**Two-station, three-axis positioner for robot welding**

**Who needs it and why**
- An integrator is fitting out a robot cell at one customer's plant. The robot now waits while fixtures are reloaded.
- The robot must weld at one station while a worker loads the other. The two then swap.

**Load and fixtures**
- 500 kg at each station, fixture included, with its centre of gravity up to 100 mm off the turning axis. One station may be empty.
- The customer keeps his fixtures: 2,056 ± 3 mm long, swinging up to 1,200 mm in diameter.
- Driven end: eight M12 on 174 mm, 100 mm pilot, one 10 mm dowel.
- Idle end: twelve M12 on 350 mm, two 12 mm dowels on 300 mm.

**Motion**
- Stations swap in 5 s or less, fully loaded.
- Each fixture turns a full turn either way, at 60°/s or more.
- Play at the fixture's edge: 1 mm at most.

**Site**
- Fixture axis 700 to 900 mm above the floor, for loading while standing.
- Nothing sweeps beyond 1.9 m from the machine's centre, loaded fixtures included.
- Mass without fixtures: 1,400 kg at most.
- 400 V three-phase, 6 kW of motors. The cabinet is supplied by others.
- Welding return of 350 A per station, kept out of bearings and gears.
- Spatter and grinding dust.
- The safety relay must know which station stands at the loader, to ISO 13849 PL d.

**Duty**
- Two shifts, about 80,000 swaps a year. Moving cables last five years.

**Business**
- 60 machines a year.
- Selling price: 45,000 euros without cabinet.
- The maker is a steel fabricator with a machine shop. It cuts no gears and spends at most 8,000 euros on tooling for any one piece.

## Design

**What the loads ask for**

- Turning an off-centre fixture: 500 × 9.81 × 0.1 = 490 N m.
- One station full and the other empty tips the machine. With the station 735 mm from the centre and the load 100 mm further out, that is 500 × 9.81 × 0.835 = 4.1 kN m.
- Swapping two loaded stations moves about 2,000 kg m² (estimate). The two payloads give 2 × 500 × 0.735² = 540 of it as point masses.

**Design decisions**

1. **Swap about a vertical axis.** A frame that swaps about a horizontal axis would need that axis at least 600 + 600 = 1,200 mm above the floor. The loader's station would then stand at that height, far above 900. Two separate positioners would take more floor and make the loader walk between them. An H-shaped frame on a low turntable keeps both fixture axes at 790 mm.

2. **Station spacing.** The fixture axes lie 1,470 mm apart, which leaves 270 between two 1,200 mm swings for an arc screen. The cross beam's top edge lies 693 mm from the fixture axis, and the end of the index motor about 615 as the frame turns over it, against a swing radius of 600. The far corner of a full-size fixture sweeps √(1,055² + 1,335²) = 1,702 mm.

3. **A welded frame.** A cast frame of 2,510 × 1,780 mm would need a pattern beyond the tooling limit, and more mass.
   - The side beams are 300 × 150 × 8 section in S355. Beside the cross beam each carries about 2.5 kN m, or 5 MPa.
   - The cross beam is a closed trapezoid of two bent 8 mm shells, a centre web and a 15 mm bottom plate. It is closed because one loaded station twists each half with 250 × 9.81 × 0.835 = 2.0 kN m. Its narrow top gives 93 mm of clearance to the fixture, where upright walls would give 45.
   - It runs right through both side beams. The notch takes 215 of their 300 height, so the welds there carry the load.

4. **Turntable and floor.** A bolted crossed roller bearing, 350 × 540 × 45, takes weight and tipping moment in one row. About the anchor line the load tips with 500 × 9.81 × 0.578 = 2.8 kN m, and the machine's own weight holds with 1,200 × 9.81 × 0.257 = 3.0 kN m. That margin is too thin for a moving machine, so four M20 anchors pass through the levelling screws.

5. **Worm drives on all three axes.** Precision cycloidal reducers would fit, but the price aim speaks for worms. The maker cuts no gears, so worm and wheel are bought as matched sets.

| | Index | Each station |
|---|---|---|
| Motor | 3 kW, 14.3 N m | 1.5 kW, 7.2 N m |
| Reduction | 14 × 65/4 = 227.5 | 10 × 32/2 = 160 |
| Efficiency (estimate) | 0.71 | 0.64 |
| Rated torque | 2,310 N m | 740 N m |
| Speed at 2,000 rpm | 53°/s | 75°/s |

   - Index: 2,310 / 2,000 = 1.15 rad/s², so full speed comes after 0.8 s and a half turn takes 180/53 + 0.8 = 4.2 s.
   - Station: a fixture with a 0.35 m radius of gyration, brought to 60°/s in 0.5 s, adds about 130 N m to the 490.
   - These worms can be driven backwards, so brakes hold the load. A station's brake sees at most 490/160 = 3.1 N m and holds 6.

6. **Play set from outside.** The worm's groove widens by 0.03 mm per millimetre of length. Each worm's taper bearings sit in a cartridge that a key screws along, 1.5 mm out or 4.5 in, without draining oil or removing the motor. At 0.03 mm of play the two worm drives together move the fixture's edge about 0.4 mm. Play in the bevel gearboxes adds to that, divided by about 16.

7. **An idle end that gives.** A self-aligning pillow block on an 80 mm spindle forgives small misalignment. The spindle slides 13 mm, so the span runs from 2,052 to 2,065 mm and the longest fixture can pass a fixed pilot. The bearing takes no moment, so a steel rest 0.2 mm below the spindle's flange carries the faceplate until the fixture is tight. The face droops about 0.4 mm until then. With the spindle fully forward, 7 mm of the flange still lies over the rest.

8. **A welding return of its own.** Current leaves the fixture through twelve brass bushes, the iron faceplate, the spindle and a bronze slip ring. Two copper-graphite brushes of 7.5 cm² each take 350/15 = 23 A/cm². Drive flange and pedestal stand on 2 mm insulators with bushed screws and ceramic dowels, so no second path runs through bearings or gears. A laminate facing keeps spatter and stray arcs off the faceplate. A bent steel cover on each pedestal keeps grinding dust off slip ring and brushes. It reaches from the pillow block to over the spindle's flange, stays clear of insulators and terminal, and is open below.

9. **Cables that bend instead of twisting.** Straight up the axis, only about 0.27 m of lead could twist: 180/0.27 = 670° a metre, where robot cable takes 180. A slip-ring unit for power, encoders and two welding returns would strain the price. The 60 mm under the base holds a level loop between a fixed trough and a drum that turns with the frame. From the drum the leads rise through a 64 mm bore into trays in the cross beam.

10. **End stop and station signal.** A dog under the frame throws a toggle over, which blocks 2° past the half turn. Each station has its own cam and a fail-safe sensor on its own radius. A broken wire reads as "not in place".

**Making 60 a year**

- Base, turntable, headstock housings and faceplates: sand-cast iron, then machined. Simple patterns suit the volume. They ask for draft, 3 mm of stock on machined faces and plain cores.
- Frame plates, trays, junctions and covers: laser-cut, some bent. The frame is welded, stress-relieved, then milled on pads and hub, both measured from the index axis.
- Spindles, flanges, cartridges and nuts: turned, with ground seats where bearings sit.
- Insulators and facings: routed laminate. Grommets: cut rubber sheet.
- Bought: gearmotors, worm sets, bearings, seals, brushes, buffers, sensors, plugs, cable and fasteners.

**Assembly**

1. Fit out the painted frame on trestles. The headstocks, built on the bench, are bolted from below; then come tailstocks, collectors with their covers, and fixed leads.
2. Put levelling screws, cable sleeve and needle bearing into the base.
3. Lower in the turntable with bearing and wheel. Screw the outer ring down through access holes.
4. Screw in the index worm with its cartridge, set the play, and fit the gearmotor.
5. Screw the riser flange on from above and push the riser up to it with its drum. Fit connector plate and trough, and tie the loop.
6. Anchor the base. Fit sensors and end stop.
7. Lower the frame onto its pilot while feeding the leads up, then dowel and bolt it.
8. Plug in and tie the leads behind the outer windows.

**Check against the brief**

- 500 kg, 100 mm off centre: drive torque met, 740 against 490 + 130 = 620 N m. Frame, notch welds and bearings: to be tested under load.
- Fixture swing: met, but with only about 15 mm to spare over the end of the index motor.
- Fixture bolt patterns: met, with eight M12 on 174 mm, a 100 mm pilot and one 10 mm dowel hole at the driven end, and twelve M12 on 350 mm and two 12 mm dowel holes on 300 mm at the idle end. The customer must be asked whether his idle-end dowels reach through the 8.5 mm of facing and bush; shorter ones must be replaced by longer.
- Fixture length: met once clamped, 2,052 to 2,065 mm, and for loading past the pilot; open for the dowels. With an 8 mm slide, a 2,059 mm fixture would have 1 mm of room, and a fixed pilot 5 mm long couldn't pass. Since the customer keeps his fixtures, the spindle slides 2,065 − 2,052 = 13 mm: 2,059 + 5 = 2,064, which leaves 1 mm to spare. Whether his dowels, which may stand out further, can be pushed in afterwards must still be checked; fixed ones need a longer slide.
- Swap in 5 s: 4.2 s calculated, to be tested.
- Station speed and travel: met, 75°/s and ±360°.
- Play of 1 mm: to be tested with the real gearboxes.
- Axis height: met, 790 mm, plus a few millimetres of levelling.
- Swept radius: met, 1,702 mm.
- Mass: estimated at 1,200 kg, to be weighed.
- Supply: met, 3 + 1.5 + 1.5 = 6 kW at 400 V.
- Welding return of 350 A: to be tested for heating, and its insulators for leakage with grinding dust on their edges.
- Spatter and dust: drives are closed and sealed. Slip rings and brushes would lie open behind the faceplates, so each pair has a cover against grinding dust; to be tested in service. The heating test must be run with the covers on. The gap under the base is open at its sides, so a skirt must be added to keep dust off the cable loop.
- PL d: the sensors are rated for it. The level of the whole chain, with relay and amplifiers, has to be calculated to ISO 13849-1, then validated in the cell.
- Two shifts, 80,000 swaps a year: not shown yet. The life of worm wheels and bearings and the fatigue of the notch welds must be worked out before release.
- Five years of cable life: to be tested. At the ends of travel the welding leads bend to about 75 mm (estimate), five diameters, which is their limit.
- Price and tooling: not costed. Before release the machine must be priced against 45,000 euros and each pattern against 8,000. Worm drives, the welded frame and the cable loop serve the price.

**Weak spots**

- Changing the riser's leads means lifting off the frame and putting the base on trestles.
- The end stop is meant for motor torque and slow referencing. Whether toggle and screws bear the peak, 4,620 / 0.32 = 14 kN, is still to be worked out. It isn't made for a crash at full speed. Such a crash brings ½ × 2,000 × 0.925² = 856 J plus the motor's push, and could tear the 400 V leads. A stop that takes this up must replace this one, whose toggle slips under the dog once it leans 18° further; the new stop's force on frame and base has to be worked out, and its travel may cost lead length.
- The index must stop on a ramp limited to 10 N m at the motor. In braking, friction adds to the load on the wheel, which then takes 3,300 to 4,000 N m (estimate). The gear maker has to confirm its teeth for that.

**Too weak a stop**

The model that follows still has the weak end stop. The stronger one holds up its release.

design.py (build123d, millimetres) builds the pieces and their assembly, and ends with product, the parts list, where each made piece names the folder of its shop programs. Its other words: bodies: what moves as one, the first standing still; joins: how the copies of a body hold; joints: a tree, each at 0 in the pose drawn; stops: copies that meet at the end of a range; couples: gears, screws, belts and cables; followers: pushed along until they touch; springs: their two ends; cables: drawn only; order: each copy with the way it comes from, and how far; show: about six seconds of the product at work; stands: false if it is held, hung or bolted down; mounted: what a wall, door or bench holds; pushed: stays until it is moved on; carries: the load of its use; yearly: how many are made in a year; spec: the ratings, loads, sizes and flows of such a product; drives: what moves each axis; tools: tool points with their payload. Part 1 of 5:

FILE: design.py
"""Three-axis, two-station H-frame welding positioner for 2 x 500 kg."""

import math
from functools import cache
from types import SimpleNamespace as Sizes

from build123d import *


UP = (Align.CENTER, Align.CENTER, Align.MIN)
DOWN = (Align.CENTER, Align.CENTER, Align.MAX)


def sin(degrees):
    return math.sin(math.radians(degrees))


def cos(degrees):
    return math.cos(math.radians(degrees))


def tan(degrees):
    return math.tan(math.radians(degrees))


def at_angles(d, angles):
    return [(d / 2 * cos(a), d / 2 * sin(a)) for a in angles]


def bolt_circle(d, count, start=0):
    return at_angles(d, [start + 360 * k / count for k in range(count)])


def grid(xs, ys):
    return [(x, y) for x in xs for y in ys]


# ---- Shop standards
PITCH = {4: 0.7, 5: 0.8, 6: 1, 8: 1.25, 10: 1.5, 12: 1.75, 16: 2, 20: 2.5}
CLEARANCE = {4: 4.5, 5: 5.5, 6: 6.6, 8: 9, 10: 11, 12: 13.5, 16: 17.5, 20: 22}
COUNTERBORE = {6: 11, 8: 15, 10: 18, 12: 20}
SCREW_HEAD = {4: (7, 3), 5: (8.5, 4), 6: (10, 5), 8: (13, 6), 10: (16, 8), 12: (18, 10), 16: (24, 14)}  # ISO 4762: diameter, key
FINE_PITCH = 1.5  # plugs, sockets and adjusters
WASHER = {8: (8.4, 16, 1.6), 12: (13, 24, 2.5), 20: (21, 37, 3)}  # ISO 7089
NUT = {8: (8, 13, 6.8), 10: (10, 16, 8.4), 20: (20, 30, 18)}  # ISO 4032
DRILL_POINT = 140
LEAD_IN, TOOL_NOSE = 0.8, 0.4
SLIP = 0.05  # comes off a spigot
PRESS = 0.09  # goes onto a pressed seat; both faces are ground
CLOSE = 0.03  # comes off a ground slide or a bonded seat
SNUG = 0.01  # comes off a ground seat that centres a bearing's ring
SHRINK = 0.03  # goes onto a ground seat that a warmed wheel is shrunk on
SEAL_GRIP = 0.2  # a lip seal stands so much over its bore
KEY_GRIP = 0.03  # comes off a keyway, P9
M6_FIT = 0.02  # dowels and journals stand so much over their size
DOWEL_SPARE = 2  # room beyond the end of a dowel
PILOT_PLAY = 0.2  # comes off the pilot that the crane lowers the frame onto
WELD_GAP = 0.1
DRAFT = 1
STOCK = 3  # on a cast face that is machined
CAST_R = 3
CORD, GROOVE_W, GROOVE_DEPTH = 3, 4, 2.4  # O-rings
RUBBER_T, RUBBER_GRIP, RUBBER_GLUE = 8, 0.4, 0.2  # grommets
INSULATOR_T, COLLAR_T, INSULATED_L = 2, 2, 8.5  # plates and screw bushes that keep the welding current off the frame
INSULATED = {8: Sizes(shank=10, collar=18, hole=10.5, sink=20), 12: Sizes(shank=15, collar=26, hole=15.5, sink=28)}

# ---- Axes
FRAME_Z = 285  # underside of the beams
BEAM_X = 1180
STATION_Y = 735
AXIS_H = 185  # trunnion above its pad

# ---- Side beams
BEAM_W, BEAM_H, BEAM_L, BEAM_R = 150, 300, 1780, 20
BEAM_WALL = 8
CAP_T, CAP_INSET = 6, 1
TUBE_L = BEAM_L - 2 * CAP_T
PAD_W, PAD_L, PAD_T, PAD_R = 146, 390, 20, 3
PAD_Y = (BEAM_L - PAD_L) / 2
PAD_TOP = FRAME_Z + BEAM_H + PAD_T
STATION_Z = PAD_TOP + AXIS_H
COVER_AT, COVER_W, COVER_H, COVER_T, COVER_R = (-724, 152), 116, 154, 2, 4
COVER_SCREWS = grid((-50, 50), (-69, 0, 69))
HAND_HOLE = (84, 122, 12)  # behind the cover
SIDE_HOLES_M8 = grid((-580, -405), (90, 204)) + grid((483, 635, 787), (200,))
SIDE_HOLES_M6 = grid((-510, -475), (111, 181))
SIDE_PORTS, SIDE_PORT_D = grid((203, 276), (50,)), 25
TOP_PORT_AT, TOP_PORT = (33, 362), (42, 30, 7)
TOP_HOLE_AT = (-37, 371)
KEY_HOLE_D = 32  # under the headstock screws
BOSS_D, BOSS_H, BOSSES = 50, 15, grid((0,), (-300, 300))
DATUM_W, DATUM_T, DATUM_BORE = 62, 10, 20
BUSH_STEPS = [(DATUM_BORE - CLOSE, -9, 0), (30, 0, 4)]
BUSH_BORE = 8
PAD_HOLE_AT, HEAD_PAD_HOLES, HEAD_PAD_HOLE_DEPTH = (-33, 573), grid((-28, 10), (-516,)), 12

# ---- Cross beam
CROSS_L = 2 * BEAM_X + BEAM_W
CROSS_H, CROSS_TOP, CROSS_SLOPE = 215, 210, 14
SHELL_T, SHELL_R = 8, 12
WEB_T, WEB_ARCH = 8, (240, 120, 40)
SHELL_SLANT = (CROSS_H - SHELL_T * sin(CROSS_SLOPE)) / cos(CROSS_SLOPE)
WINDOW_XS, WINDOW_DROP, WINDOW = (-930, 0, 930), 119, (190, 114, 8)
WINDOW_HOLES = [(x + u, v - WINDOW_DROP) for x in WINDOW_XS for u, v in grid((-110, 110), (-45, 0, 45))]
SHELL_PORT_D, SHELL_PORT_DROP, SHELL_PORT_CLEAR = 70, 165, 54  # cable way into the side beam
BOTTOM_W, BOTTOM_T, BOTTOM_BORE = 380, 15, 100
HUB_D, HUB_T, HUB_PILOT = 524, 23, 160
HUB_CIRCLE = 444
HUB_BOLTS = at_angles(HUB_CIRCLE, [half + a for half in (90, 270) for a in (-17, -7, 7, 17)])  # M16 and M12; their heads stay 9 or more off the roots of the welds
LIP_BOLTS = at_angles(HUB_CIRCLE, [half + a for half in (90, 270) for a in (-37, 37)])
HUB_DOWEL, HUB_DOWEL_L, PAD_DOWEL_L = at_angles(HUB_CIRCLE, [90]), 40, 35
HUB_DOWEL_DEPTH, FOOT_DOWEL_DEPTH = HUB_DOWEL_L - HUB_T + DOWEL_SPARE, PAD_DOWEL_L - PAD_T + DOWEL_SPARE
SEAM_X, SEAM_W, SEAM_END = 682, 4, 72  # slots across the top, through which the outer diaphragms are welded
RIB_T, RIB_XS = 8, (-SEAM_X, -190, 190, SEAM_X)  # diaphragms
RIB_ARCH = (70, 92)
TRAY_Y, TRAY_W, TRAY_H, TRAY_T, TRAY_L = 83, 62, 40, 3, 2180
POWER_CABLE, SIGNAL_CABLE, WELD_CABLE, EARTH_CABLE, SENSOR_CABLE = 10, 7, 15, 8, 4
TIE_X, TIE_SLOT, TIE_W, TIE_T, TIE_HEAD = 860, (8, 3), 4.8, 1.3, (7.9, 8, 5.6)  # behind the outer windows
TIE_Z = TRAY_H - WELD_CABLE - EARTH_CABLE
WEB_EARTH_AT, EARTH_LUG = (990, 100), Sizes(screw=8, palm=16, t=2, offset=16, barrel=9, length=20)
JUNCTION_X, JUNCTION_Y, JUNCTION_W, JUNCTION_T, JUNCTION_EDGE = 1005, 79, 40, 6, 21  # the riser's leads are plugged in behind the outer windows
MOTOR_JUNCTION, RETURN_JUNCTION = grid((0,), (47, 79)), grid((0,), (37,))
LINER_BORE, LINER_R, LINER_SCREWS = 85, 6, bolt_circle(116, 3)  # keeps the cables off the edge of the bottom plate
LINER_STEPS = [(136, -4, 0), (BOTTOM_BORE - 0.4, 0, 22)]
GUSSET_L, GUSSET_H, GUSSET_T, GUSSET_TIP, GUSSET_Y = 80, 64, 10, 14, 42
GUSSET_EYE, GUSSET_EYE_AT = 16, (23, 23)
SCREEN_PAD, SCREEN_PAD_T, SCREEN_PAD_XS = (50, 74, 8), 10, (-795, -245, 245, 795)
SCREEN_HOLES = grid((0,), (-20, 20))

# ---- Base
FOOT_Z, FOOT_T, FOOT_L, FOOT_R = 60, 25, 760, 30
BASE_TOP, BASE_HALF = 220, 290
BASE_LEFT, BASE_RIGHT, BASE_CHAMFER = -303, 297, 450  # chamfers lie where x + |y| is this
BASE_RELIEF = [(-60, 100), (150, 100), (150, 160), (65, 207), (-60, 207)]
BASE_RELIEF_DEPTH, BASE_RELIEF_R = 4, 12
SUMP_D, SUMP_Z = 470, 82
BASE_WALL, BASE_SIDE_WALL, LEDGE_Z = 24, 33, 143
TUNNEL_D, TUNNEL_HALF, RUN_OUT_D, RUN_OUT_L = 80, 128, 92, 12
TUNNEL_STEPS = [(RUN_OUT_D, -TUNNEL_HALF, RUN_OUT_L - TUNNEL_HALF), (TUNNEL_D, RUN_OUT_L - TUNNEL_HALF, TUNNEL_HALF - RUN_OUT_L), (RUN_OUT_D, TUNNEL_HALF - RUN_OUT_L, TUNNEL_HALF)]
WORM_BOSS_D = 112  # from the tunnel's ends to the long faces, so that both worm bearings are backed
ANCHORS = grid((-340, 312), (-257, 257))
LEVEL_THREAD, LEVEL_PITCH, LEVEL_AF = 36, 2, 46
LEVEL_STEPS = [(58, 0, 26), (32, 26, 32), (LEVEL_THREAD, 32, 83)]
LEVEL_PAD_T = 10
ANCHOR_L, ANCHOR_WASHER = 115, (22, 60, 4)
FILLER_AT, DRAIN_AT, PLUG_D = (150, 245), (140, -150), 16
FILLER_THREAD_L, FILLER_DEPTH = 16, BASE_TOP - LEDGE_Z + 2  # straight down into the oil room
SIGHT_AT, NIPPLE_AT, BACK_PORT_L = (100, 120), (80, 200), 36  # x and z on the back: oil level, and grease for the main bearing
SPOT_DEPTH, SLEEVE_SPOT_D, DRAIN_SPOT_D = 2, 120, 26
BASE_SLOT_AT, BASE_SLOT = (270, -218), (54, 24)  # index motor cables
SLEEVE_D, SLEEVE_TRACK, SLEEVE_BORE, SLEEVE_GROOVE_Z = 100, 95, 85, 9
SLEEVE_STEPS = [(112, -8, 0), (SLEEVE_D + PRESS, 0, 22), (SLEEVE_TRACK, 22, 189)]
PANEL_T, PANEL_SOCKET_Z, PANEL_PITCH = 6, 34, 42  # connector plate
PANEL_OUTLINE = [(-135, 10), (286, 10), (286, 82), (50, 82), (50, 167), (-50, 167), (-50, 82), (-135, 82)]
PANEL_EARTH_AT = (270, PANEL_SOCKET_Z)
PANEL_SCREWS = [(-118, 72), (243, 72), (-35, 150), (35, 150)]
SOCKET_XS = [-105 + PANEL_PITCH * k for k in range(9)]
WELD_XS, POWER_XS, SIGNAL_XS = [SOCKET_XS[k] for k in (0, 5)], [SOCKET_XS[k] for k in (4, 1, 7)], [SOCKET_XS[k] for k in (3, 2, 8, 6)]
SOCKET_THREAD, WELD_THREAD, SOCKET_DEPTH, SOCKET_L = 20, 24, 36, 26
GLAND_AT, GLAND_THREAD, GLAND_BORE, GLAND_L = (168, 52), 16, 9.5, 20

# ---- Station sensors: each station has a cam under the frame and a sensor on a radius of its own
SENSORS, SENSOR_D, SENSOR_L, SENSOR_GAP = grid((335, 370), (132,)), 12, 50, 2
SENSOR_PLATE_AT, SENSOR_PLATE, SENSOR_PLATE_T, SENSOR_PLATE_SCREWS = (325, 132), (126, 56, 6), 6, grid((276,), (116, 148))
CAM, CAM_T = (24, 12, 2), 10
SENSOR_Z = FRAME_Z - BOTTOM_T - CAM_T - SENSOR_GAP

# ---- End stop: a dog under the frame throws a toggle over, which then lies on a buffer and blocks 2 degrees past the half turn
STOP_FACE, STOP_PAD_HALF, STOP_PAD_Z, STOP_Z = 305, 90, 125, 160
TOGGLE_L, TOGGLE_T, TOGGLE_HUB, TOGGLE_NECK, TOGGLE_HEAD, TOGGLE_LEAN, TOGGLE_PLAY = 90, 20, 48, 20, 30, 27.5, 0.3
STOP_BUSH_D, BUFFER_D, BUFFER_AT = 28, 45, 60  # the buffer meets the toggle so far from its pivot
STOP_BUSH_STEPS = [(STOP_BUSH_D - TOGGLE_PLAY, 0, TOGGLE_T + 2 * TOGGLE_PLAY), (40, TOGGLE_T + 2 * TOGGLE_PLAY, 26.5)]
TOGGLE_TAPER = math.degrees(math.atan((TOGGLE_HUB - TOGGLE_NECK) / 2 / TOGGLE_L))
BUFFER_ALONG, BUFFER_ASIDE = BUFFER_AT + BUFFER_D / 2 * sin(TOGGLE_TAPER), TOGGLE_HUB / 2 - BUFFER_AT * tan(TOGGLE_TAPER) + BUFFER_D / 2 * cos(TOGGLE_TAPER)
BUFFERS = [(side * (BUFFER_ALONG * sin(TOGGLE_LEAN) + BUFFER_ASIDE * cos(TOGGLE_LEAN)), BUFFER_ALONG * cos(TOGGLE_LEAN) - BUFFER_ASIDE * sin(TOGGLE_LEAN)) for side in (1, -1)]
STOP_PINS, STOP_SCREW_DEPTH = [(0, 0), *BUFFERS], 26
STOP_DOG, STOP_DOG_T = (30, 32), 25

# ---- Turntable, on a bolted crossed roller bearing 350 x 540 x 45
MAIN = Sizes(bore=350, od=540, width=45, pitch=445, roller=20, inner=385, outer=505, screw=12, head=20, sink=13, count=24, start=7.5)
MAIN_SEAT = 177
TABLE_Z = MAIN_SEAT + MAIN.width
TABLE_D, TABLE_T, TABLE_RELIEF, TABLE_LAND = 540, 25, 2, 420
TABLE_SPIGOT_H, TABLE_BORE = 8, 104
DRUM_D, DRUM_L, DRUM_BORE = 344, 86, 270
TABLE_STEPS = [(DRUM_D + SHRINK, -DRUM_L, -MAIN.width), (MAIN.bore - SNUG, -MAIN.width, 0), (TABLE_LAND, 0, TABLE_RELIEF), (TABLE_D, TABLE_RELIEF, TABLE_T), (HUB_PILOT - PILOT_PLAY, TABLE_T, TABLE_T + TABLE_SPIGOT_H)]
TABLE_SEAL, TABLE_SEAL_SUNK = (SLEEVE_TRACK, 120, 12), 3
ACCESS_D = 20

# ---- Cable loop under the base
# The seven leads to the frame pass the index axis in a riser tube that turns with the turntable and carries a drum at its foot. Between the ties on the drum and the
# ties on the wall of a fixed trough they lie in a level loop, which rolls along that wall as the drum winds and unwinds: the index bends them, and doesn't twist them.
LOOP_Z = 11  # top of the drum's plate and of the trough's floor; these and both walls are of the trays' sheet, and the walls are as high as the trays
CABLE_DRUM = Sizes(at=(0, 0), d=185, side=1, start=23, end=335, ties=(30, 38), tabs=(50, 185, 320))  # the leads lie outside the drum's wall
TROUGH = Sizes(at=(-110, -35), d=504, side=-1, start=99, end=285, ties=(102, 105), tabs=(110, 165, 220, 275))  # and inside the trough's
for w in (CABLE_DRUM, TROUGH):
    w.middle = (w.d - w.side * TRAY_T) / 2
WALL_TAB, TIE_NOTCH, CUT_PLAY, SMALL_EDGE = 20, (8, 2), 0.2, 0.5
EDGE_STRIP_DEPTH, EDGE_STRIP_T = 6, 0.8  # on the end of each wall that the leads cross
DRUM_PLATE_D, DRUM_PLATE_GAP, TROUGH_FLOOR, TROUGH_CORNER = 300, 3, (90, 325), 6
POST_CIRCLE, POST_ANGLES, POST_EAR = 546, (110, 205, 300), 36
POSTS = [(TROUGH.at[0] + x, TROUGH.at[1] + y) for x, y in at_angles(POST_CIRCLE, POST_ANGLES)]
POST_STEPS, POST_SINK, POST_SPOT_D, POST_THREAD_DEPTH = [(16, -TRAY_T, 0), (20, 0, FOOT_Z + SPOT_DEPTH - LOOP_Z)], 8, 21, 11
RISER_D, RISER_BORE, RISER_TOP = 80, 64, TABLE_Z + TABLE_T + TABLE_SPIGOT_H
RISER_STEPS = [(75, -TRAY_T, 0), (RISER_D, 0, RISER_TOP - LOOP_Z)]
RISER_PORT, RISER_PORT_AT = (44, 45, 8), 315  # width, height and corner; the way it faces
RISER_FLANGE_T, RISER_SPIGOT, RISER_THREAD_DEPTH = 5, 2, 9
RISER_FLANGE_STEPS = [(TABLE_SEAL[1] - PILOT_PLAY, -RISER_SPIGOT, 0), (156, 0, RISER_FLANGE_T)]
RISER_FLANGE_BORES = [(RISER_D + 0.4, -RISER_SPIGOT, 0), (60, 0, RISER_FLANGE_T)]
RISER_SCREW_CIRCLE, RISER_SCREW_ANGLES, RISER_FLANGE_SCREWS = 72, (0, 90, 180, 250), at_angles(140, (70, 180, 290))  # spaced unevenly, so that the drum goes on at one angle only
RISER_SCREWS = at_angles(RISER_SCREW_CIRCLE, [RISER_PORT_AT + a for a in RISER_SCREW_ANGLES])
# Through the loop the leads are laced edge to edge into two flat bands that stand upright, so that each bends about its own middle; the servo band lies loose within
# the welding band. off: from the walls; leaves: where it leaves the trough's wall; upright: the height at which it has turned up into the riser; leads: from below
WELD_BAND = Sizes(off=WELD_CABLE / 2, leaves=185, upright=82, leads={"return B": WELD_CABLE, "return A": WELD_CABLE, "earth": EARTH_CABLE})
SERVO_BAND = Sizes(off=WELD_CABLE + POWER_CABLE / 2, leaves=177, upright=73, leads={"motor A": POWER_CABLE, "encoder A": SIGNAL_CABLE, "encoder B": SIGNAL_CABLE, "motor B": POWER_CABLE})
CURL_AT, CURL = 54, 133  # inside the drum the bands curl towards the riser, about a point so far off the axis and through this angle

# ---- Worm drives: z runs along the worm towards its gearbox, x towards the wheel
# Worm and wheel come from a gear maker as a matched pair: the worm case-hardened and ground, the wheel throated and hobbed to it.
# The worms are duplex: the groove widens by DUPLEX a millimetre towards the gearbox. Each floats in a needle bearing there, and is held at its other end by two
# preloaded taper roller bearings in a cartridge. A key in the cartridge's stem screws it through the cover until the backlash is 0.03, and a nut locks it:
# 1.5 out, or 4.5 in for 0.13 of wear, without draining oil or taking off the gearmotor.
PRESSURE_ANGLE, DUPLEX, FLANK_PLAY, CROWNING = 20, 0.03, 0.015, 0.1
SET_IN, SET_OUT, FLANGE_SCREW_L, FLANGE_SCREW_CIRCLE = 4.5, 1.5, 30, 100
COVER_SPIGOT, STEM_D, STEM_NUT, STEM_KEY, STEM_KEY_DEPTH = 3, 20, (20, 30, 10), 10, 10
RELIEF_W, RELIEF_DEPTH, RING_NUT_T, RING_THREAD_L, NUT_ROOM, SPANNER_HOLE = 3, 1.25, 10, 8, 7.5, (4, 5)
STEM_ROOT_R = 2  # the stem takes the worm's thrust both ways, so its thread relief is round
CAGE_ROOM = 6  # a worm thicker than its bearing's abutment steps down this far before it, clear of the cage
NEEDLE_L, NEEDLE_D, NEEDLE_WALL, NEEDLE_SUNK = 20, 2.5, 1, 1
CUP_GRIP = 0.02  # comes off the ground seat of a drawn cup, N6
INDEX = Sizes(
    module=6, starts=4, teeth=65, centres=225, wheel_w=44, worm_l=120, body_d=45, collar_d=40, shank_d=32, end_d=30, key=(8, 7, 70, 4), wheel_pin=(10, 60, 2),
    taper=Sizes(name="31306", bore=30, od=72, t=20.75, b=19, cw=14, r=1.5, n=13, angle=28.8, lean=24.2, apex=47.1, s=62), shaft_nut=(30, 45, 7),
    needle=Sizes(name="HK3520", bore=35, od=42, n=36), needle_z=TUNNEL_HALF, nose=133, cover_bore=85, ring_thread=76, cup_clear=55,
    face=BASE_HALF, bore=70, spigot=15, seal=(32, 47, 7), screw=10,
    cover_d=130, cover_t=20, cover_circle=108, cover_screw=25, flange_d=180, flange_t=28, flange_circle=120, box_screw=150, box_sink=16,
    ratio=14, bevel=3.5, box_w=120, box_outline=[(-58, -108), (175, -108), (175, 60), (120, 60), (90, 82), (-35, 82), (-58, 55)], box_r=14, box_room=49,
    box_ring=(96, 6), box_cap=(70, 24), box_bearing=(45, 75, 16), crown=45,
    motor_at=175, motor_w=146, motor_corner=32, motor_flange=(156, 26), neck=(132, 50), frame_end=235, cowl_seam=353, motor_l=470, cowl_edge=18,
    stator=(126, 76, 58, 188), shaft_d=30, motor_bearing=(30, 62, 16), brake=(128, 58), encoder=(64, 36),
    terminal=(66, 108, 12), terminal_z=155, rpm=2000, torque=14.3, brake_torque=10, efficiency=0.71, kw=3)
TILT = Sizes(
    module=5, starts=2, teeth=32, centres=100, wheel_w=36, worm_l=78, body_d=27, collar_d=34, shank_d=22, end_d=20, key=(6, 6, 36, 3.5), wheel_pin=(8, 50, 1.5),
    taper=Sizes(name="31305", bore=25, od=62, t=18.25, b=17, cw=13, r=1.5, n=13, angle=28.8, lean=24.2, apex=40.1, s=53.3), shaft_nut=(25, 38, 7),
    needle=Sizes(name="HK2520", bore=25, od=32, n=26), needle_z=82, nose=69, cover_bore=72, ring_thread=65, cup_clear=47,
    face=137, bore=52, spigot=55, seal=(22, 35, 7), screw=8,
    cover_d=108, cover_t=13, cover_circle=88, cover_screw=20, flange_d=128, flange_t=30, flange_circle=100, box_screw=120, box_sink=14,
    ratio=10, bevel=5, box_w=90, box_outline=[(-54, -50), (70, -50), (70, 50), (-54, 50)], box_r=16, box_room=41,
    box_ring=(76, 4), box_cap=(44, 10), box_bearing=(30, 55, 13), crown=38,
    motor_at=70, motor_w=110, motor_corner=22, motor_flange=(112, 20), neck=(102, 72), frame_end=175, cowl_seam=277, motor_l=325, cowl_edge=18,
    stator=(94, 56, 42, 138), shaft_d=20, motor_bearing=(20, 47, 14), brake=(103, 46), encoder=(58, 34),
    terminal=(74, 108, 38), terminal_z=140, rpm=2000, torque=7.2, brake_torque=6, efficiency=0.64, kw=1.5)
for g in (INDEX, TILT):
    g.wheel_d = g.module * g.teeth
    g.worm_d = 2 * g.centres - g.wheel_d
    g.lead = math.pi * g.module * g.starts
    g.hob_r = g.worm_d / 2 + 1.25 * g.module
    g.box_in = g.face + g.flange_t
    g.box_z = g.box_in + g.box_w / 2
    g.pair_end = RING_NUT_T + 2 * g.taper.t  # from the cartridge's nose
    g.cones = [-g.nose - g.pair_end + g.taper.t - g.taper.b, -g.nose - RING_NUT_T - g.taper.t + g.taper.b]
    g.worm_end = g.cones[0] - g.shaft_nut[2] - 0.5
    g.journal = [g.needle_z - SET_IN, g.needle_z + NEEDLE_SUNK + NEEDLE_L + SET_IN]
    g.worm_steps = [(g.taper.bore + M6_FIT, g.worm_end, g.cones[1]), (g.body_d, g.cones[1], -g.worm_l / 2), (g.worm_d + 2 * g.module, -g.worm_l / 2, g.worm_l / 2), (g.body_d, g.worm_l / 2, g.journal[0] - 1),
                    (g.needle.bore, g.journal[0] - 1, g.journal[1]), (g.shank_d, g.journal[1], g.box_in - SET_IN - 1), (g.end_d - SLIP, g.box_in - SET_IN - 1, g.box_z + g.box_w / 4)]
    if g.collar_d < g.body_d:
        g.worm_steps[1:2] = [(g.collar_d, g.cones[1], g.cones[1] + CAGE_ROOM), (g.body_d, g.cones[1] + CAGE_ROOM, -g.worm_l / 2)]
    g.key_z = g.box_z - g.box_w / 12
    g.cartridge_l = g.face - COVER_SPIGOT - SET_OUT - 1 - g.nose
    g.stem_end = g.face + g.cover_t + STEM_NUT[2] + SET_IN + 0.5 - g.nose
    g.cartridge_steps = [(g.cover_bore - CLOSE, 0, g.cartridge_l), (STEM_D - 2 * RELIEF_DEPTH, g.cartridge_l, g.cartridge_l + RELIEF_W), (STEM_D, g.cartridge_l + RELIEF_W, g.stem_end)]
    g.cartridge_bores = [(g.ring_thread, 0, RING_THREAD_L), (g.ring_thread + 0.4, RING_THREAD_L, RING_THREAD_L + RELIEF_W), (g.taper.od, RING_THREAD_L + RELIEF_W, g.pair_end), (g.cup_clear, g.pair_end, g.pair_end + NUT_ROOM)]
    g.cartridge_groove = g.cartridge_l - 7
    g.spanner_holes = bolt_circle((g.ring_thread + g.cup_clear) / 2, 4)
    g.cover_steps = [(g.cover_bore - SLIP, -COVER_SPIGOT, 0), (g.cover_d, 0, g.cover_t)]
    g.flange_steps = [(g.bore - SLIP, -g.spigot, 0), (g.flange_d, 0, g.flange_t)]
    g.seal_z = g.flange_t / 2
    g.needle_bores = lambda start, end, b=g.needle: [(b.od - CUP_GRIP, start, start + NEEDLE_SUNK + NEEDLE_L), (b.bore + 4, start + NEEDLE_SUNK + NEEDLE_L, end)]
    g.flange_bores = g.needle_bores(-g.spigot, g.seal_z - g.seal[2]) if g is TILT else [(g.needle.bore + 4, -g.spigot, g.seal_z - g.seal[2])]
    g.flange_bores += [(g.seal[1], g.seal_z - g.seal[2], g.flange_t - 4), (g.box_bearing[1], g.flange_t - 4, g.flange_t)]
    g.cover_screws = bolt_circle(g.cover_circle, 4, 45)
    g.box_screws, g.flange_screws = bolt_circle(g.flange_circle, 4, 45), bolt_circle(FLANGE_SCREW_CIRCLE, 2)
    g.reduction = g.ratio * g.teeth / g.starts
    g.rated = round(g.torque * g.reduction * g.efficiency, -1)
    g.speed = round(g.rpm * 6 / g.reduction)
ORING_Z = -6
WORM_Z = 120
CARRIER_L = INDEX.face - INDEX.spigot - INDEX.needle_z
CARRIER_STEPS, CARRIER_BORES = [(INDEX.bore - CLOSE, 0, CARRIER_L)], INDEX.needle_bores(0, CARRIER_L)
MAIN_HOLES = bolt_circle(MAIN.outer, MAIN.count, MAIN.start)
MAIN_SCREWS = [(x, y) for x, y in MAIN_HOLES if not -245 < x < -190]  # the four holes over the worm's bearings stay empty
INDEX_WHEEL_BORE, INDEX_WHEEL_CIRCLE = 280, 312
INDEX_WHEEL_RECESS = WORM_Z + INDEX.wheel_w / 2 - (TABLE_Z - DRUM_L)
INDEX_WHEEL_SCREWS, INDEX_WHEEL_DOWELS = bolt_circle(INDEX_WHEEL_CIRCLE, 12), bolt_circle(INDEX_WHEEL_CIRCLE, 2, 15)
INDEX_PIN_DEPTH = INDEX.wheel_pin[1] - INDEX.wheel_w + INDEX_WHEEL_RECESS + DOWEL_SPARE
COWL_T, RUN = 1.5, 0.05
PLUG_PITCH, POWER_PLUG, SIGNAL_PLUG, WELD_PLUG, SOCKET_H = 32, (23, 28, 48), (17, 22, 44), (30, 36, 56), 14  # plugs: thread, diameter, length
POWER_SOCKET, SIGNAL_SOCKET, WELD_SOCKET = (SOCKET_THREAD, 26, POWER_PLUG[0], 19), (SOCKET_THREAD, 24, SIGNAL_PLUG[0], 13), (WELD_THREAD, 32, WELD_PLUG[0], 13)  # thread, hexagon, barrel, mouth
CREASE_W, CREASE_DEPTH, EYE_BOSS = 4, 0.7, (36, 8, 212)  # along cowls and lids; on top of the index motor
INDEX_PLUG_Z = BASE_SLOT_AT[0] + INDEX.centres - INDEX.motor_at

# ---- Headstock: origin on the axis in the front face, z towards the fixture, x towards the motor
HEAD_X, HEAD_DEPTH, HEAD_HALF = 1080, 148, TILT.face
HEAD_R, HEAD_PARTING = 139.5, -123
HEAD_WORM_Z = -78
HEAD_REBATE_R, HEAD_REBATE_DEPTH, HEAD_REBATE_END, CUTTER_D = 135.5, 18, 4, 20
EAR_D, EAR_HOLE, EAR_DEPTH, EAR_BLEND, EARS = 46, 14, 26, 20, grid((-100, 100), (100,))
TOP_BOSS_D, TOP_BOSS_Y, EYE_BOLT_DEPTH = 44, 148, 21
POCKET_RS, POCKET_DEPTH, POCKET_RIBS, POCKET_RIB_T, POCKET_R = (52, 118), 24, (55, 125), 14, 10
CHAMBER_D, CHAMBER_END = 190, -108
HEAD_TUNNEL_D, HEAD_TUNNEL_HALF = 57, 78
CARTRIDGE_SEAT_END = TILT.nose - SET_IN - 1
HEAD_PLUG_AT, HEAD_PLUG_SPOT = (0, 80), 26
ARCH_W, ARCH_H, FRONT_ARCH = 110, 20, (206, 26, 20)  # at the front it is wider and higher for 20
FOOT_SCREWS = grid((-105, 105), (-60, -124))  # x and z
FOOT_DOWELS = [(-105, -92), (105, -36)]
CHANNEL_X, CHANNEL_Z, CHANNEL_W, CHANNEL_H = 90, -92, 26, 20  # cable way
PAD_SLOT_L, CHANNEL_LANES = 50, (-5, 6)
HEAD_SIDE_HOLES = [(-170, -20, 5), (-168, HEAD_WORM_Z, 8), (-170, -132, 5)]  # y, z, thread
SPINDLE = Sizes(bore=115, od=240, width=28, pitch=178, roller=11.2, inner=139, outer=217, screw=8, head=14, sink=8.6, count=12, start=0)
SPINDLE_FRONT = -10  # the bearing's front face
SPINDLE_SEAT = SPINDLE_FRONT - SPINDLE.width
FLANGE_D, FLANGE_Z, FLANGE_BACK, FLANGE_LAND = 200, 25, -8, 162
SPINDLE_FACE = 2  # the drive flange is insulated from the spindle
DRIVE_BACK = SPINDLE_FACE + INSULATOR_T
FLANGE_PILOT, FLANGE_PILOT_DEPTH, SPINDLE_BORE = 100, 5, 45
FLANGE_HOLES, FLANGE_DOWEL, CENTRE_HOLES = bolt_circle(174, 8, 22.5), at_angles(174, [45]), bolt_circle(72, 6)
FLANGE_SINK, FLANGE_HOLE_DEPTH, CENTRE_HOLE_DEPTH, SPINDLE_SCREWS = 14, 12, 10, bolt_circle(SPINDLE.inner, SPINDLE.count)
DRIVE_DOWELS, DRIVE_DOWEL_DEPTH = bolt_circle(84, 2, 90), 12
SPINDLE_DOWEL_DEPTH = PAD_DOWEL_L - INSULATOR_T - DRIVE_DOWEL_DEPTH + DOWEL_SPARE
DRIVE_STEPS = [(FLANGE_D, DRIVE_BACK, FLANGE_Z)]
DRIVE_BORES = [(SPINDLE_BORE, DRIVE_BACK, FLANGE_Z - FLANGE_PILOT_DEPTH), (FLANGE_PILOT, FLANGE_Z - FLANGE_PILOT_DEPTH, FLANGE_Z)]
TILT_WHEEL_FRONT, TILT_WHEEL_BORE, TAIL_D = HEAD_WORM_Z + TILT.wheel_w / 2, 70, 60
TILT_WHEEL_SCREWS, TILT_WHEEL_DOWELS, TILT_PIN_DEPTH = bolt_circle(92, 8), bolt_circle(92, 2, 22.5), TILT.wheel_pin[1] - TILT.wheel_w + DOWEL_SPARE
SPINDLE_STEPS = [(TAIL_D, -HEAD_DEPTH, TILT_WHEEL_FRONT - TILT.wheel_w), (TILT_WHEEL_BORE + SHRINK, TILT_WHEEL_FRONT - TILT.wheel_w, TILT_WHEEL_FRONT), (112, TILT_WHEEL_FRONT, SPINDLE_SEAT),
                 (SPINDLE.bore - SNUG, SPINDLE_SEAT, SPINDLE_FRONT), (FLANGE_LAND, SPINDLE_FRONT, FLANGE_BACK), (FLANGE_D, FLANGE_BACK, SPINDLE_FACE)]
SPINDLE_BORES = [(SPINDLE_BORE, -HEAD_DEPTH, SPINDLE_FACE)]
FLANGE_SEAL, TAIL_SEAL, TAIL_BORE = (FLANGE_D, 225, 15), (TAIL_D, 80, 8), 64
RING_D, RING_T, RING_SPIGOT, RING_SINK = 267, 9, 9, 4
RING_STEPS = [(SPINDLE.od - SLIP, -RING_SPIGOT, 0), (RING_D, 0, RING_T)]
RING_BORES = [(212, -RING_SPIGOT, RING_T - FLANGE_SEAL[2]), (FLANGE_SEAL[1], RING_T - FLANGE_SEAL[2], RING_T)]
RING_SCREWS, RING_GROOVE_Z = bolt_circle(253, 8, 22.5), -4.5

# ---- Tailstock: origin on the axis in the fixture's seat, z towards the fixture
TAIL_X = 1010
PLATE_D, FACING_T, FACING_BORE, PLATE_T = 400, 8, 95, 15
PLATE_HOLES, PLATE_DOWELS = bolt_circle(350, 12), bolt_circle(300, 2, 90)
CONTACT_D, CONTACT_PROUD, CONTACT_GLUE = 22, 0.5, 0.1  # the fixture is screwed down on brass bushes, which take the load and the welding current past the facing
PLATE_FRONT = -FACING_T - CONTACT_PROUD
CONTACT_STEPS = [(CONTACT_D - CONTACT_GLUE, PLATE_FRONT, 0)]
PLATE_BACK, PLATE_BOSS_D, PLATE_BOSS_H = PLATE_FRONT - PLATE_T, 22, 5
PLATE_HUB_D, PLATE_HUB_END, PLATE_PILOT, PLATE_PILOT_DEPTH, PLATE_CORE = 160, -78, 96, 10, 88
PLATE_RIBS, PLATE_RIB_T, PLATE_RIB_H, PLATE_RIB_R, PLATE_RIB_TIP = 6, 13, 48, 156, 4
IDLE_SCREWS, IDLE_FLANGE_T, IDLE_SINK = bolt_circle(128, 6), 22, 13
PILLOW = Sizes(h=88.9, length=292, width=78, bolts=232, slot=(30, 25), foot=32, top=174, body=54, rib=14, bore=80, seat=140, inner_l=82.6, short=33.3, outer_l=33, rim=100, grub=12, race=110, ball=19)  # UCP216
PILLOW_Z = -186
FLOAT = 13  # drawn back, it lets the longest fixture's pilot pass; the spindle slides forward to meet the fixture and gives to its growth; a dog-point screw in a keyway turns the bearing's ring
GRUB_Z, GRUB_L, DOG_D, DOG_L = PILLOW.short - PILLOW.inner_l + PILLOW.grub, 12, 8.5, 3
GRUBS = [Rot(0, 0, a) * Pos(PILLOW.bore / 2 + GRUB_L - DOG_L + 0.3, 0, GRUB_Z) * Rot(0, 90, 0) for a in (90, 210)]
DOG_WAY, DOG_WAY_DEPTH, DOG_WAY_Z = (FLOAT + 11, 9), 4, PILLOW_Z + GRUB_Z - FLOAT / 2
IDLE_SHOULDER, IDLE_END, SLIP_SEAT = PILLOW_Z + PILLOW.short, -264, 90
IDLE_FLANGE_BACK = PLATE_HUB_END - IDLE_FLANGE_T
IDLE_STEPS = [(PILLOW.bore - CLOSE, IDLE_END, IDLE_SHOULDER), (SLIP_SEAT + PRESS, IDLE_SHOULDER, IDLE_FLANGE_BACK), (PLATE_HUB_D - 4, IDLE_FLANGE_BACK, PLATE_HUB_END), (PLATE_PILOT - SLIP, PLATE_HUB_END, PLATE_HUB_END + 8)]
JACK_NUT, JACK_PITCH = (PILLOW.bore, 105, 15), 2  # ends the float; screwed in, it draws the faceplate back for a change of fixture
JACK_Z, JACK_THREAD_END = IDLE_SHOULDER - PILLOW.inner_l - FLOAT, IDLE_SHOULDER - PILLOW.inner_l + 2 * JACK_PITCH
SLIP_D, SLIP_L = 104, 52  # the brushes stay on it over the whole float
SHIM_T, INSULATOR_RIM = 1, 3  # the shim sets the height and the pillow block's slots the side position
PEDESTAL_Y = SHIM_T + INSULATOR_T - AXIS_H
PEDESTAL_L, PEDESTAL_W, PEDESTAL_H = 292, 88, -PEDESTAL_Y - PILLOW.h
PEDESTAL_SCREWS, PEDESTAL_DOWELS, PEDESTAL_SINK = grid((-70, 70), (-20, 20)), grid((-95, 95), (0,)), 53
PEDESTAL_DOWEL_DEPTH, PEDESTAL_FRONT = FOOT_DOWEL_DEPTH - SHIM_T - INSULATOR_T, PILLOW_Z + PEDESTAL_W / 2
PILLOW_BOLTS = grid((-PILLOW.bolts / 2, PILLOW.bolts / 2), (0,))
# The self-aligning bearing takes no moment: until the fixture is tight at both ends, the spindle's flange lies on a steel rest, set by feeler gauge
REST_W, REST_GAP, REST_R, REST_SCREWS = 54, 0.2, 11, grid((-13, 13), (-150,))
REST_LOW, REST_ARM, REST_TOP, REST_BACK, REST_FRONT = -178, -135, -74, IDLE_FLANGE_BACK + 2, PLATE_HUB_END - 2
REST_D = IDLE_STEPS[2][0] + 2 * REST_GAP
# Current collector: two copper-graphite brushes at 32 kPa and 23 A/cm2
HOLDER_L, HOLDER_W, HOLDER_H, HOLDER_FLOOR, HOLDER_TOP = 110, 40, 56, 8, -54
HOLDER_SCREWS, HOLDER_Y = grid((-45, 45), (11,)), HOLDER_TOP - HOLDER_H
BRUSH_Z = PEDESTAL_FRONT + HOLDER_W / 2
BRUSH, BRUSH_CORNER, BRUSH_PLAY, BRUSH_SEAT = (25, 32, 30), 5, 0.2, -75
BRUSH_X, BRUSH_POCKET = (BRUSH[0] + BRUSH_PLAY) / 2, (2 * BRUSH[0] + 3 * BRUSH_PLAY, BRUSH[1] + BRUSH_PLAY, 5.5)
BRUSH_STUDS, STUD_COLLAR, STUD_L, LEAD_HOLE_D = grid((-BRUSH_X, BRUSH_X), (0,)), (13, 6), 16, 14
SPRING_D, SPRING_WIRE, SPRING_COILS, SPRING_FREE = 20, 1.4, 6, 51
SPRING_L = BRUSH_SEAT - HOLDER_Y - HOLDER_FLOOR
TERMINAL_XS, TERMINAL_W, TERMINAL_T, TERMINAL_SCREWS, TERMINAL_SCREW_DEPTH = (-42, 82), 30, 6, grid((-33, 33), (0,)), 16
RETURN_LUG_AT, RETURN_LUG = (68, 0), Sizes(screw=10, palm=22, t=4, offset=24, barrel=16, length=30)
RETURN_PORT_D = 26
# The slip ring's cover is a bent hood that reaches from the pillow block to over the spindle's flange; below the step its sides end in tabs on the pedestal's front
HOOD_R, HOOD_T, HOOD_STEP, HOOD_LOW, HOOD_TAB = 81, 2, -54, -102, 110
HOOD_FRONT, HOOD_BACK, HOOD_SCREWS = REST_FRONT, PILLOW_Z + PILLOW.body / 2 + 2, grid((-97, 97), (-96,))

# Headstock and tailstock holes as the side beam sees them
head_on_beam = lambda x, z: (HEAD_X - z - BEAM_X, -STATION_Y - x)
tail_on_beam = lambda x, z: (TAIL_X - z - BEAM_X, STATION_Y - x)
HEAD_PAD_SCREWS = [head_on_beam(*p) for p in FOOT_SCREWS]
HEAD_PAD_DOWELS = [head_on_beam(*p) for p in FOOT_DOWELS]
HEAD_PAD_SLOT = head_on_beam(CHANNEL_X + (PAD_SLOT_L - CHANNEL_W) / 2, CHANNEL_Z)
TAIL_PAD_SCREWS = [tail_on_beam(x, PILLOW_Z + y) for x, y in PEDESTAL_SCREWS]
TAIL_PAD_DOWELS = [tail_on_beam(x, PILLOW_Z + y) for x, y in PEDESTAL_DOWELS]
TAIL_PAD_PORT = tail_on_beam(RETURN_LUG_AT[0] + RETURN_LUG.offset, BRUSH_Z)
TOP_BORES = [(CLEARANCE[16], HEAD_PAD_SCREWS), (CLEARANCE[12], TAIL_PAD_SCREWS), (CLEARANCE[8], [PAD_HOLE_AT]), (RETURN_PORT_D, [TAIL_PAD_PORT])]  # in the beam under the pads


# ==== Features

def stepped(steps, inside=False, edge=LEAD_IN, ends=(True, True)):
    """(radius, z) along steps (diameter, from, to), with a lead-in on each edge that stands out."""
    way, points = (-1 if inside else 1), []
    for k, (d, z0, z1) in enumerate(steps):
        for z, other, inward, end in ((z0, k - 1, 1, ends[0]), (z1, k + 1, -1, ends[1])):
            rise = way * (d - steps[other][0]) / 2 if 0 <= other < len(steps) else 2 * edge * end
            c = edge if rise > edge + TOOL_NOSE else rise
            corner = [(d / 2 - way * c, z), (d / 2, z + inward * c)] if c > 0 else [(d / 2, z)]
            points += [p for p in corner[::inward] if not points or math.dist(p, points[-1]) > 1e-6]
    return points


def half_section(points):
    with BuildSketch(Plane.XZ) as section:
        with BuildLine():
            Polyline(*points, close=True)
        make_face()
    return section.sketch


def turned(steps, bores=None, edge=LEAD_IN):
    """The half section of a turned piece; bores that stop short of its top are blind."""
    low, high = steps[0][1], steps[-1][2]
    if not bores:
        return half_section([(0, low), *stepped(steps, edge=edge), (0, high)])
    blind = bores[-1][2] < high
    inside = stepped(bores, True, edge, (True, not blind)) + ([(0, bores[-1][2]), (0, high)] if blind else [])
    return half_section(stepped(steps, edge=edge) + inside[::-1])


def drilled(d, depth):
    """The depth of the tapping drill under a thread of that depth."""
    return depth + 2.5 * PITCH[d]


def point_h(d):
    return d / 2 / tan(DRILL_POINT / 2)


class Cut(BasePartObject):
    """A round cut that goes down from the workplane along (radius, depth) points."""

    def __init__(self, *points):
        outline = Wire.make_polygon([(0, 0, 0), *((r, 0, -depth) for r, depth in points)])
        super().__init__(Solid.revolve(Face(outline), 360, Axis.Z), mode=Mode.SUBTRACT)


class TappedHole(Cut):
    def __init__(self, d, depth):
        core, full = d - PITCH[d], drilled(d, depth)
        super().__init__((d / 2, 0), (d / 2, depth), (core / 2, depth), (core / 2, full), (0, full + point_h(core)))


class DowelHole(Cut):
    def __init__(self, d, depth):
        super().__init__((d / 2 + 0.5, 0), (d / 2, 0.5), (d / 2, depth), (0, depth + point_h(d)))


class Bore(Cut):
    def __init__(self, d, depth, lead=LEAD_IN):
        super().__init__(*([(d / 2 + lead, 0), (d / 2, lead)] if lead else [(d / 2, 0)]), (d / 2, depth), (0, depth))


class ScrewHole(Cut):
    def __init__(self, d, sink, depth):
        super().__init__((COUNTERBORE[d] / 2, 0), (COUNTERBORE[d] / 2, sink), (CLEARANCE[d] / 2, sink), (CLEARANCE[d] / 2, depth), (0, depth))


class InsulatedHole(Cut):
    def __init__(self, d, sink, depth):
        b = INSULATED[d]
        super().__init__((b.sink / 2, 0), (b.sink / 2, sink), (b.hole / 2, sink), (b.hole / 2, depth), (0, depth))


class PinHole(Cut):
    def __init__(self, d, depth):
        super().__init__((d / 2, 0), (d / 2, depth), (0, depth + point_h(d)))


class RingGroove(BasePartObject):
    def __init__(self, d, depth=GROOVE_DEPTH, width=GROOVE_W):
        outline = Wire.make_polygon([(r, 0, z) for r, z in ((d / 2 - depth, -width / 2), (d, -width / 2), (d, width / 2), (d / 2 - depth, width / 2))])
        super().__init__(Solid.revolve(Face(outline), 360, Axis.Z), mode=Mode.SUBTRACT)


def top(z):
    return Plane.XY.offset(z)


def under(z):
    return Plane(origin=(0, 0, z), x_dir=(1, 0, 0), z_dir=(0, 0, -1))


def from_above(points, z):
    return [Pos(x, y, z) for x, y in points]


def from_below(points, z):
    return [Pos(x, y, z) * Rot(180, 0, 0) for x, y in points]


def facing(way, points):
    return [Location(Plane(origin=p, z_dir=way)) for p in points]


# ==== Frame

def cross_half_width(z, grow=0):
    return CROSS_TOP / 2 + (CROSS_H - z) * tan(CROSS_SLOPE) + grow / cos(CROSS_SLOPE)


def cross_half_section(grow, start, low=0):
    """Half of the cross beam's outline, grown or shrunk all round, from start off its middle."""
    high = CROSS_H + grow
    with BuildSketch() as half:
        Polygon((start, low), (cross_half_width(low, grow), low), (cross_half_width(high, grow), high), (start, high), align=None)
        fillet(half.vertices().group_by(Axis.Y)[-1].sort_by(Axis.X)[-1], SHELL_R + SHELL_T + grow)
    return half.sketch


SHELL_WALL = Plane(origin=(0, -CROSS_TOP / 2, CROSS_H), x_dir=(1, 0, 0), z_dir=(0, -cos(CROSS_SLOPE), sin(CROSS_SLOPE)))


def seam_slots():
    with BuildSketch() as slots:
        with Locations((-SEAM_X, 0), (SEAM_X, 0)):
            SlotOverall(2 * SEAM_END, SEAM_W, rotation=90)
    return slots.sketch

def make_beam_shell():
    outer_foot, inner_foot = (-cross_half_width(SHELL_T * sin(CROSS_SLOPE)), SHELL_T * sin(CROSS_SLOPE)), (-cross_half_width(0, -SHELL_T), 0)
    outer_bend, inner_bend = (-CROSS_TOP / 2, CROSS_H), (-cross_half_width(CROSS_H - SHELL_T, -SHELL_T), CROSS_H - SHELL_T)
    with BuildPart() as shell:
        with BuildSketch(Plane.YZ) as section:
            Polygon(outer_foot, inner_foot, inner_bend, (-WEB_T / 2, CROSS_H - SHELL_T), (-WEB_T / 2, CROSS_H), outer_bend, align=None)
            fillet(section.vertices().sort_by_distance(outer_bend)[0], SHELL_R + SHELL_T)
            fillet(section.vertices().sort_by_distance(inner_bend)[0], SHELL_R)
        extrude(amount=CROSS_L / 2, both=True)
        with BuildSketch(SHELL_WALL):
            with Locations(*grid(WINDOW_XS, (-WINDOW_DROP,))):
                RectangleRounded(*WINDOW)
            with Locations(*WINDOW_HOLES):
                Circle(5 / 2)  # M5
            with Locations(*grid((-BEAM_X, BEAM_X), (-SHELL_PORT_DROP,))):
                Circle(SHELL_PORT_D / 2)
        extrude(amount=-SHELL_T, mode=Mode.SUBTRACT)
        extrude(top(CROSS_H) * seam_slots(), -SHELL_T, mode=Mode.SUBTRACT)
    return shell.part


def make_bottom_plate():
    with BuildPart() as plate:
        with BuildSketch():
            RectangleRounded(CROSS_L, BOTTOM_W, PAD_R)
            Circle(BOTTOM_BORE / 2, mode=Mode.SUBTRACT)
            for d, points in ((CLEARANCE[12], LIP_BOLTS), (5, LINER_SCREWS)):
                with Locations(*points):
                    Circle(d / 2, mode=Mode.SUBTRACT)
        extrude(amount=BOTTOM_T)
    return plate.part


def make_hub_plate():
    with BuildPart() as plate:
        Cylinder(HUB_D / 2, HUB_T, align=UP)
        with Locations(under(0)):
            Bore(HUB_PILOT, HUB_T)
        for d, points in ((16, HUB_BOLTS), (12, LIP_BOLTS)):
            with Locations(*from_below(points, 0)):
                Bore(CLEARANCE[d], HUB_T, 0)
        with Locations(*from_above(HUB_DOWEL, HUB_T)):
            Bore(12, HUB_T, 0.5)
    return plate.part


def make_centre_web():
    width, height, radius = WEB_ARCH
    with BuildPart() as web:
        with BuildSketch():
            Rectangle(CROSS_L, CROSS_H, align=(Align.CENTER, Align.MIN))
            RectangleRounded(width, 2 * height, radius, mode=Mode.SUBTRACT)
            with Locations(WEB_EARTH_AT):
                Circle(8 / 2, mode=Mode.SUBTRACT)  # M8
        extrude(amount=WEB_T / 2, both=True)
    return web.part


def make_end_plate():
    with BuildPart() as plate:
        extrude(cross_half_section(-SHELL_T - WELD_GAP, WEB_T / 2), RIB_T / 2, both=True)
    return plate.part


def make_diaphragm():
    width, height = RIB_ARCH
    with BuildPart() as plate:
        extrude(cross_half_section(-SHELL_T - WELD_GAP, WEB_T / 2), RIB_T / 2, both=True)
        with BuildSketch():
            with Locations((TRAY_Y, 0)):
                SlotOverall(2 * height, width, rotation=90)
        extrude(amount=RIB_T, both=True, mode=Mode.SUBTRACT)
    return plate.part


def make_cable_tray():
    with BuildPart() as tray:
        with BuildSketch(Plane.YZ):
            with Locations((0, TRAY_H)):
                RectangleRounded(TRAY_W, 2 * TRAY_H, 2 * TRAY_T)
                RectangleRounded(TRAY_W - 2 * TRAY_T, 2 * (TRAY_H - TRAY_T), TRAY_T, mode=Mode.SUBTRACT)
                Rectangle(TRAY_W, TRAY_H, align=(Align.CENTER, Align.MIN), mode=Mode.SUBTRACT)
        extrude(amount=TRAY_L / 2, both=True)
        with BuildSketch(Plane.XZ.offset(-TRAY_W / 2)):
            with Locations(*grid((-TIE_X, TIE_X), (TIE_Z - TIE_SLOT[1] / 2,))):
                Rectangle(*TIE_SLOT)
        extrude(amount=TRAY_T, mode=Mode.SUBTRACT)
    return tray.part


def junction(thread, sockets):
    with BuildPart() as plate:
        with BuildSketch() as flat:
            Rectangle(JUNCTION_W, sockets[-1][1] + JUNCTION_EDGE, align=(Align.CENTER, Align.MIN))
            fillet(flat.vertices().group_by(Axis.Y)[-1], 8)
            with Locations(*sockets):
                Circle(thread / 2, mode=Mode.SUBTRACT)
        extrude(amount=JUNCTION_T)
    return plate.part


def make_motor_junction():
    return junction(SOCKET_THREAD, MOTOR_JUNCTION)


def make_return_junction():
    return junction(WELD_THREAD, RETURN_JUNCTION)


def make_cable_liner():
    low, high = LINER_STEPS[0][1], LINER_STEPS[-1][2]
    with BuildPart() as liner:
        revolve(half_section([*stepped(LINER_STEPS), (LINER_BORE / 2, high), *stepped([(LINER_BORE, low, high)], True, ends=(True, False))[-2::-1]]), Axis.Z)
        fillet(liner.edges().group_by(Axis.Z)[-1].sort_by(SortBy.RADIUS)[0], LINER_R)
        with Locations(*from_below(LINER_SCREWS, low)):
            Bore(CLEARANCE[5], -low, 0)
    return liner.part


def make_station_cam():
    with BuildPart() as cam:
        with BuildSketch():
            RectangleRounded(*CAM)
        extrude(amount=CAM_T)
    return cam.part


def make_stop_dog():
    with BuildPart() as dog:
        with BuildSketch():
            Rectangle(*STOP_DOG, align=(Align.CENTER, Align.MAX))
        extrude(amount=STOP_DOG_T)
    return dog.part


def ring_grommet(hole, clear):
    with BuildPart() as ring:
        Cylinder((hole - RUBBER_GLUE) / 2, RUBBER_T, align=UP)
        Hole(clear / 2)
    return ring.part


def make_port_grommet():
    return ring_grommet(SHELL_PORT_D, SHELL_PORT_CLEAR)


def make_return_grommet():
    return ring_grommet(RETURN_PORT_D, WELD_CABLE + 1)


def make_channel_grommet():
    """Closes the channel in the headstock's foot and grips both motor cables."""
    with BuildPart() as block:
        with BuildSketch():
            RectangleRounded(CHANNEL_W, CHANNEL_H, 1)
            for lane, d in zip(CHANNEL_LANES, (POWER_CABLE, SIGNAL_CABLE)):
                with Locations((lane, 0)):
                    Circle((d - RUBBER_GRIP) / 2, mode=Mode.SUBTRACT)
        extrude(amount=RUBBER_T)
    return block.part


def beam_notch():
    """The side beam sits astride the cross beam."""
    with BuildSketch() as notch:
        add(cross_half_section(WELD_GAP, 0, -2 * CUTTER_D))
        mirror(about=Plane.YZ)
    return notch.sketch


def make_side_beam():
    with BuildPart() as beam:
        with BuildSketch(Plane.XZ):
            with Locations((0, BEAM_H / 2)):
                RectangleRounded(BEAM_W, BEAM_H, BEAM_R)
                RectangleRounded(BEAM_W - 2 * BEAM_WALL, BEAM_H - 2 * BEAM_WALL, BEAM_R - BEAM_WALL, mode=Mode.SUBTRACT)
        extrude(amount=TUBE_L / 2, both=True)
        extrude(Plane.YZ * beam_notch(), BEAM_W, both=True, mode=Mode.SUBTRACT)
        with BuildSketch(Plane.YZ.offset(BEAM_W / 2)):  # outer wall
            with Locations(COVER_AT):
                RectangleRounded(*HAND_HOLE)
                with Locations(*COVER_SCREWS):
                    Circle(5 / 2)
            for d, points in ((8, SIDE_HOLES_M8), (6, SIDE_HOLES_M6), (SIDE_PORT_D, SIDE_PORTS)):
                with Locations(*points):
                    Circle(d / 2)
        extrude(amount=-BEAM_WALL, mode=Mode.SUBTRACT)
        with BuildSketch(top(BEAM_H)):
            with Locations(TOP_PORT_AT):
                RectangleRounded(*TOP_PORT)
            with Locations(HEAD_PAD_SLOT):
                SlotOverall(PAD_SLOT_L, CHANNEL_W, rotation=90)
            for d, points in ((8, [TOP_HOLE_AT]), (16, BOSSES), *TOP_BORES):
                with Locations(*points):
                    Circle(d / 2)
        extrude(amount=-BEAM_R, mode=Mode.SUBTRACT)
        with Locations(*from_below(HEAD_PAD_SCREWS, 0)):
            Bore(KEY_HOLE_D, BEAM_R, 0)
    return beam.part


def make_end_cap():
    with BuildPart() as cap:
        with BuildSketch():
            RectangleRounded(BEAM_W - 2 * CAP_INSET, BEAM_H - 2 * CAP_INSET, BEAM_R - CAP_INSET)
        extrude(amount=CAP_T)
    return cap.part


def make_headstock_pad():
    with BuildPart() as pad:
        with BuildSketch():
            RectangleRounded(PAD_W, PAD_L, PAD_R)
            with Locations((0, PAD_Y)):
                with Locations(*HEAD_PAD_SCREWS):
                    Circle(CLEARANCE[16] / 2, mode=Mode.SUBTRACT)
                with Locations(HEAD_PAD_SLOT):
                    SlotOverall(PAD_SLOT_L, CHANNEL_W, rotation=90, mode=Mode.SUBTRACT)
        extrude(amount=PAD_T)
        with Locations((0, PAD_Y, PAD_T)), Locations(*HEAD_PAD_DOWELS):
            Bore(10, PAD_T, 0.5)
        with Locations((0, PAD_Y, PAD_T)), Locations(*HEAD_PAD_HOLES):
            TappedHole(8, HEAD_PAD_HOLE_DEPTH)
    return pad.part


def make_tailstock_pad():
    with BuildPart() as pad:
        with BuildSketch():
            RectangleRounded(PAD_W, PAD_L, PAD_R)
            for d, points in ((12, TAIL_PAD_SCREWS), (8, [PAD_HOLE_AT]), (RETURN_PORT_D, [TAIL_PAD_PORT])):
                with Locations((0, -PAD_Y)), Locations(*points):
                    Circle(d / 2, mode=Mode.SUBTRACT)
        extrude(amount=PAD_T)
        with Locations((0, -PAD_Y, PAD_T)), Locations(*TAIL_PAD_DOWELS):
            Bore(10, PAD_T, 0.5)
    return pad.part


def make_gusset():
    with BuildPart() as gusset:
        with BuildSketch():
            Polygon((0, 0), (GUSSET_L, 0), (GUSSET_L, GUSSET_TIP), (GUSSET_TIP, GUSSET_H), (0, GUSSET_H), align=None)
            with Locations(GUSSET_EYE_AT):
                Circle(GUSSET_EYE / 2, mode=Mode.SUBTRACT)
        extrude(amount=GUSSET_T / 2, both=True)
    return gusset.part


def make_screen_pad():
    with BuildPart() as pad:
        with BuildSketch():
            RectangleRounded(*SCREEN_PAD)
            with Locations(*SCREEN_HOLES):
                Circle(8 / 2, mode=Mode.SUBTRACT)  # M8
        extrude(amount=SCREEN_PAD_T)
    return pad.part


def make_lifting_boss():
    with BuildPart() as boss:
        revolve(turned([(BOSS_D, 0, BOSS_H)], [(16, 0, BOSS_H)]), Axis.Z)  # M16 for an eye bolt, tapped on through the beam
    return boss.part


def make_datum_pad():
    with BuildPart() as pad:
        with BuildSketch():
            RectangleRounded(DATUM_W, DATUM_W, PAD_R)
        extrude(amount=DATUM_T)
        with Locations(top(DATUM_T)):
            Bore(DATUM_BORE, DATUM_T, 0.5)
    return pad.part


def make_datum_bush():
    """Takes the target by which the robot is taught where the frame stands."""
    with BuildPart() as bush:
        revolve(turned(BUSH_STEPS, [(BUSH_BORE, BUSH_STEPS[0][1], BUSH_STEPS[-1][2])], 0.5), Axis.Z)
    return bush.part


def make_access_cover():
    with BuildPart() as cover:
        with BuildSketch():
            RectangleRounded(COVER_W, COVER_H, COVER_R)
            with Locations(*COVER_SCREWS):
                Circle(CLEARANCE[5] / 2, mode=Mode.SUBTRACT)
        extrude(amount=COVER_T)
    return cover.part


# ==== Base and turntable

INDEX_WORM = Location(Plane(origin=(-INDEX.centres, 0, WORM_Z), x_dir=(1, 0, 0), z_dir=(0, -1, 0)))
STOP_PLANE = Plane(origin=(STOP_FACE, 0, STOP_Z), x_dir=(0, 1, 0), z_dir=(1, 0, 0))
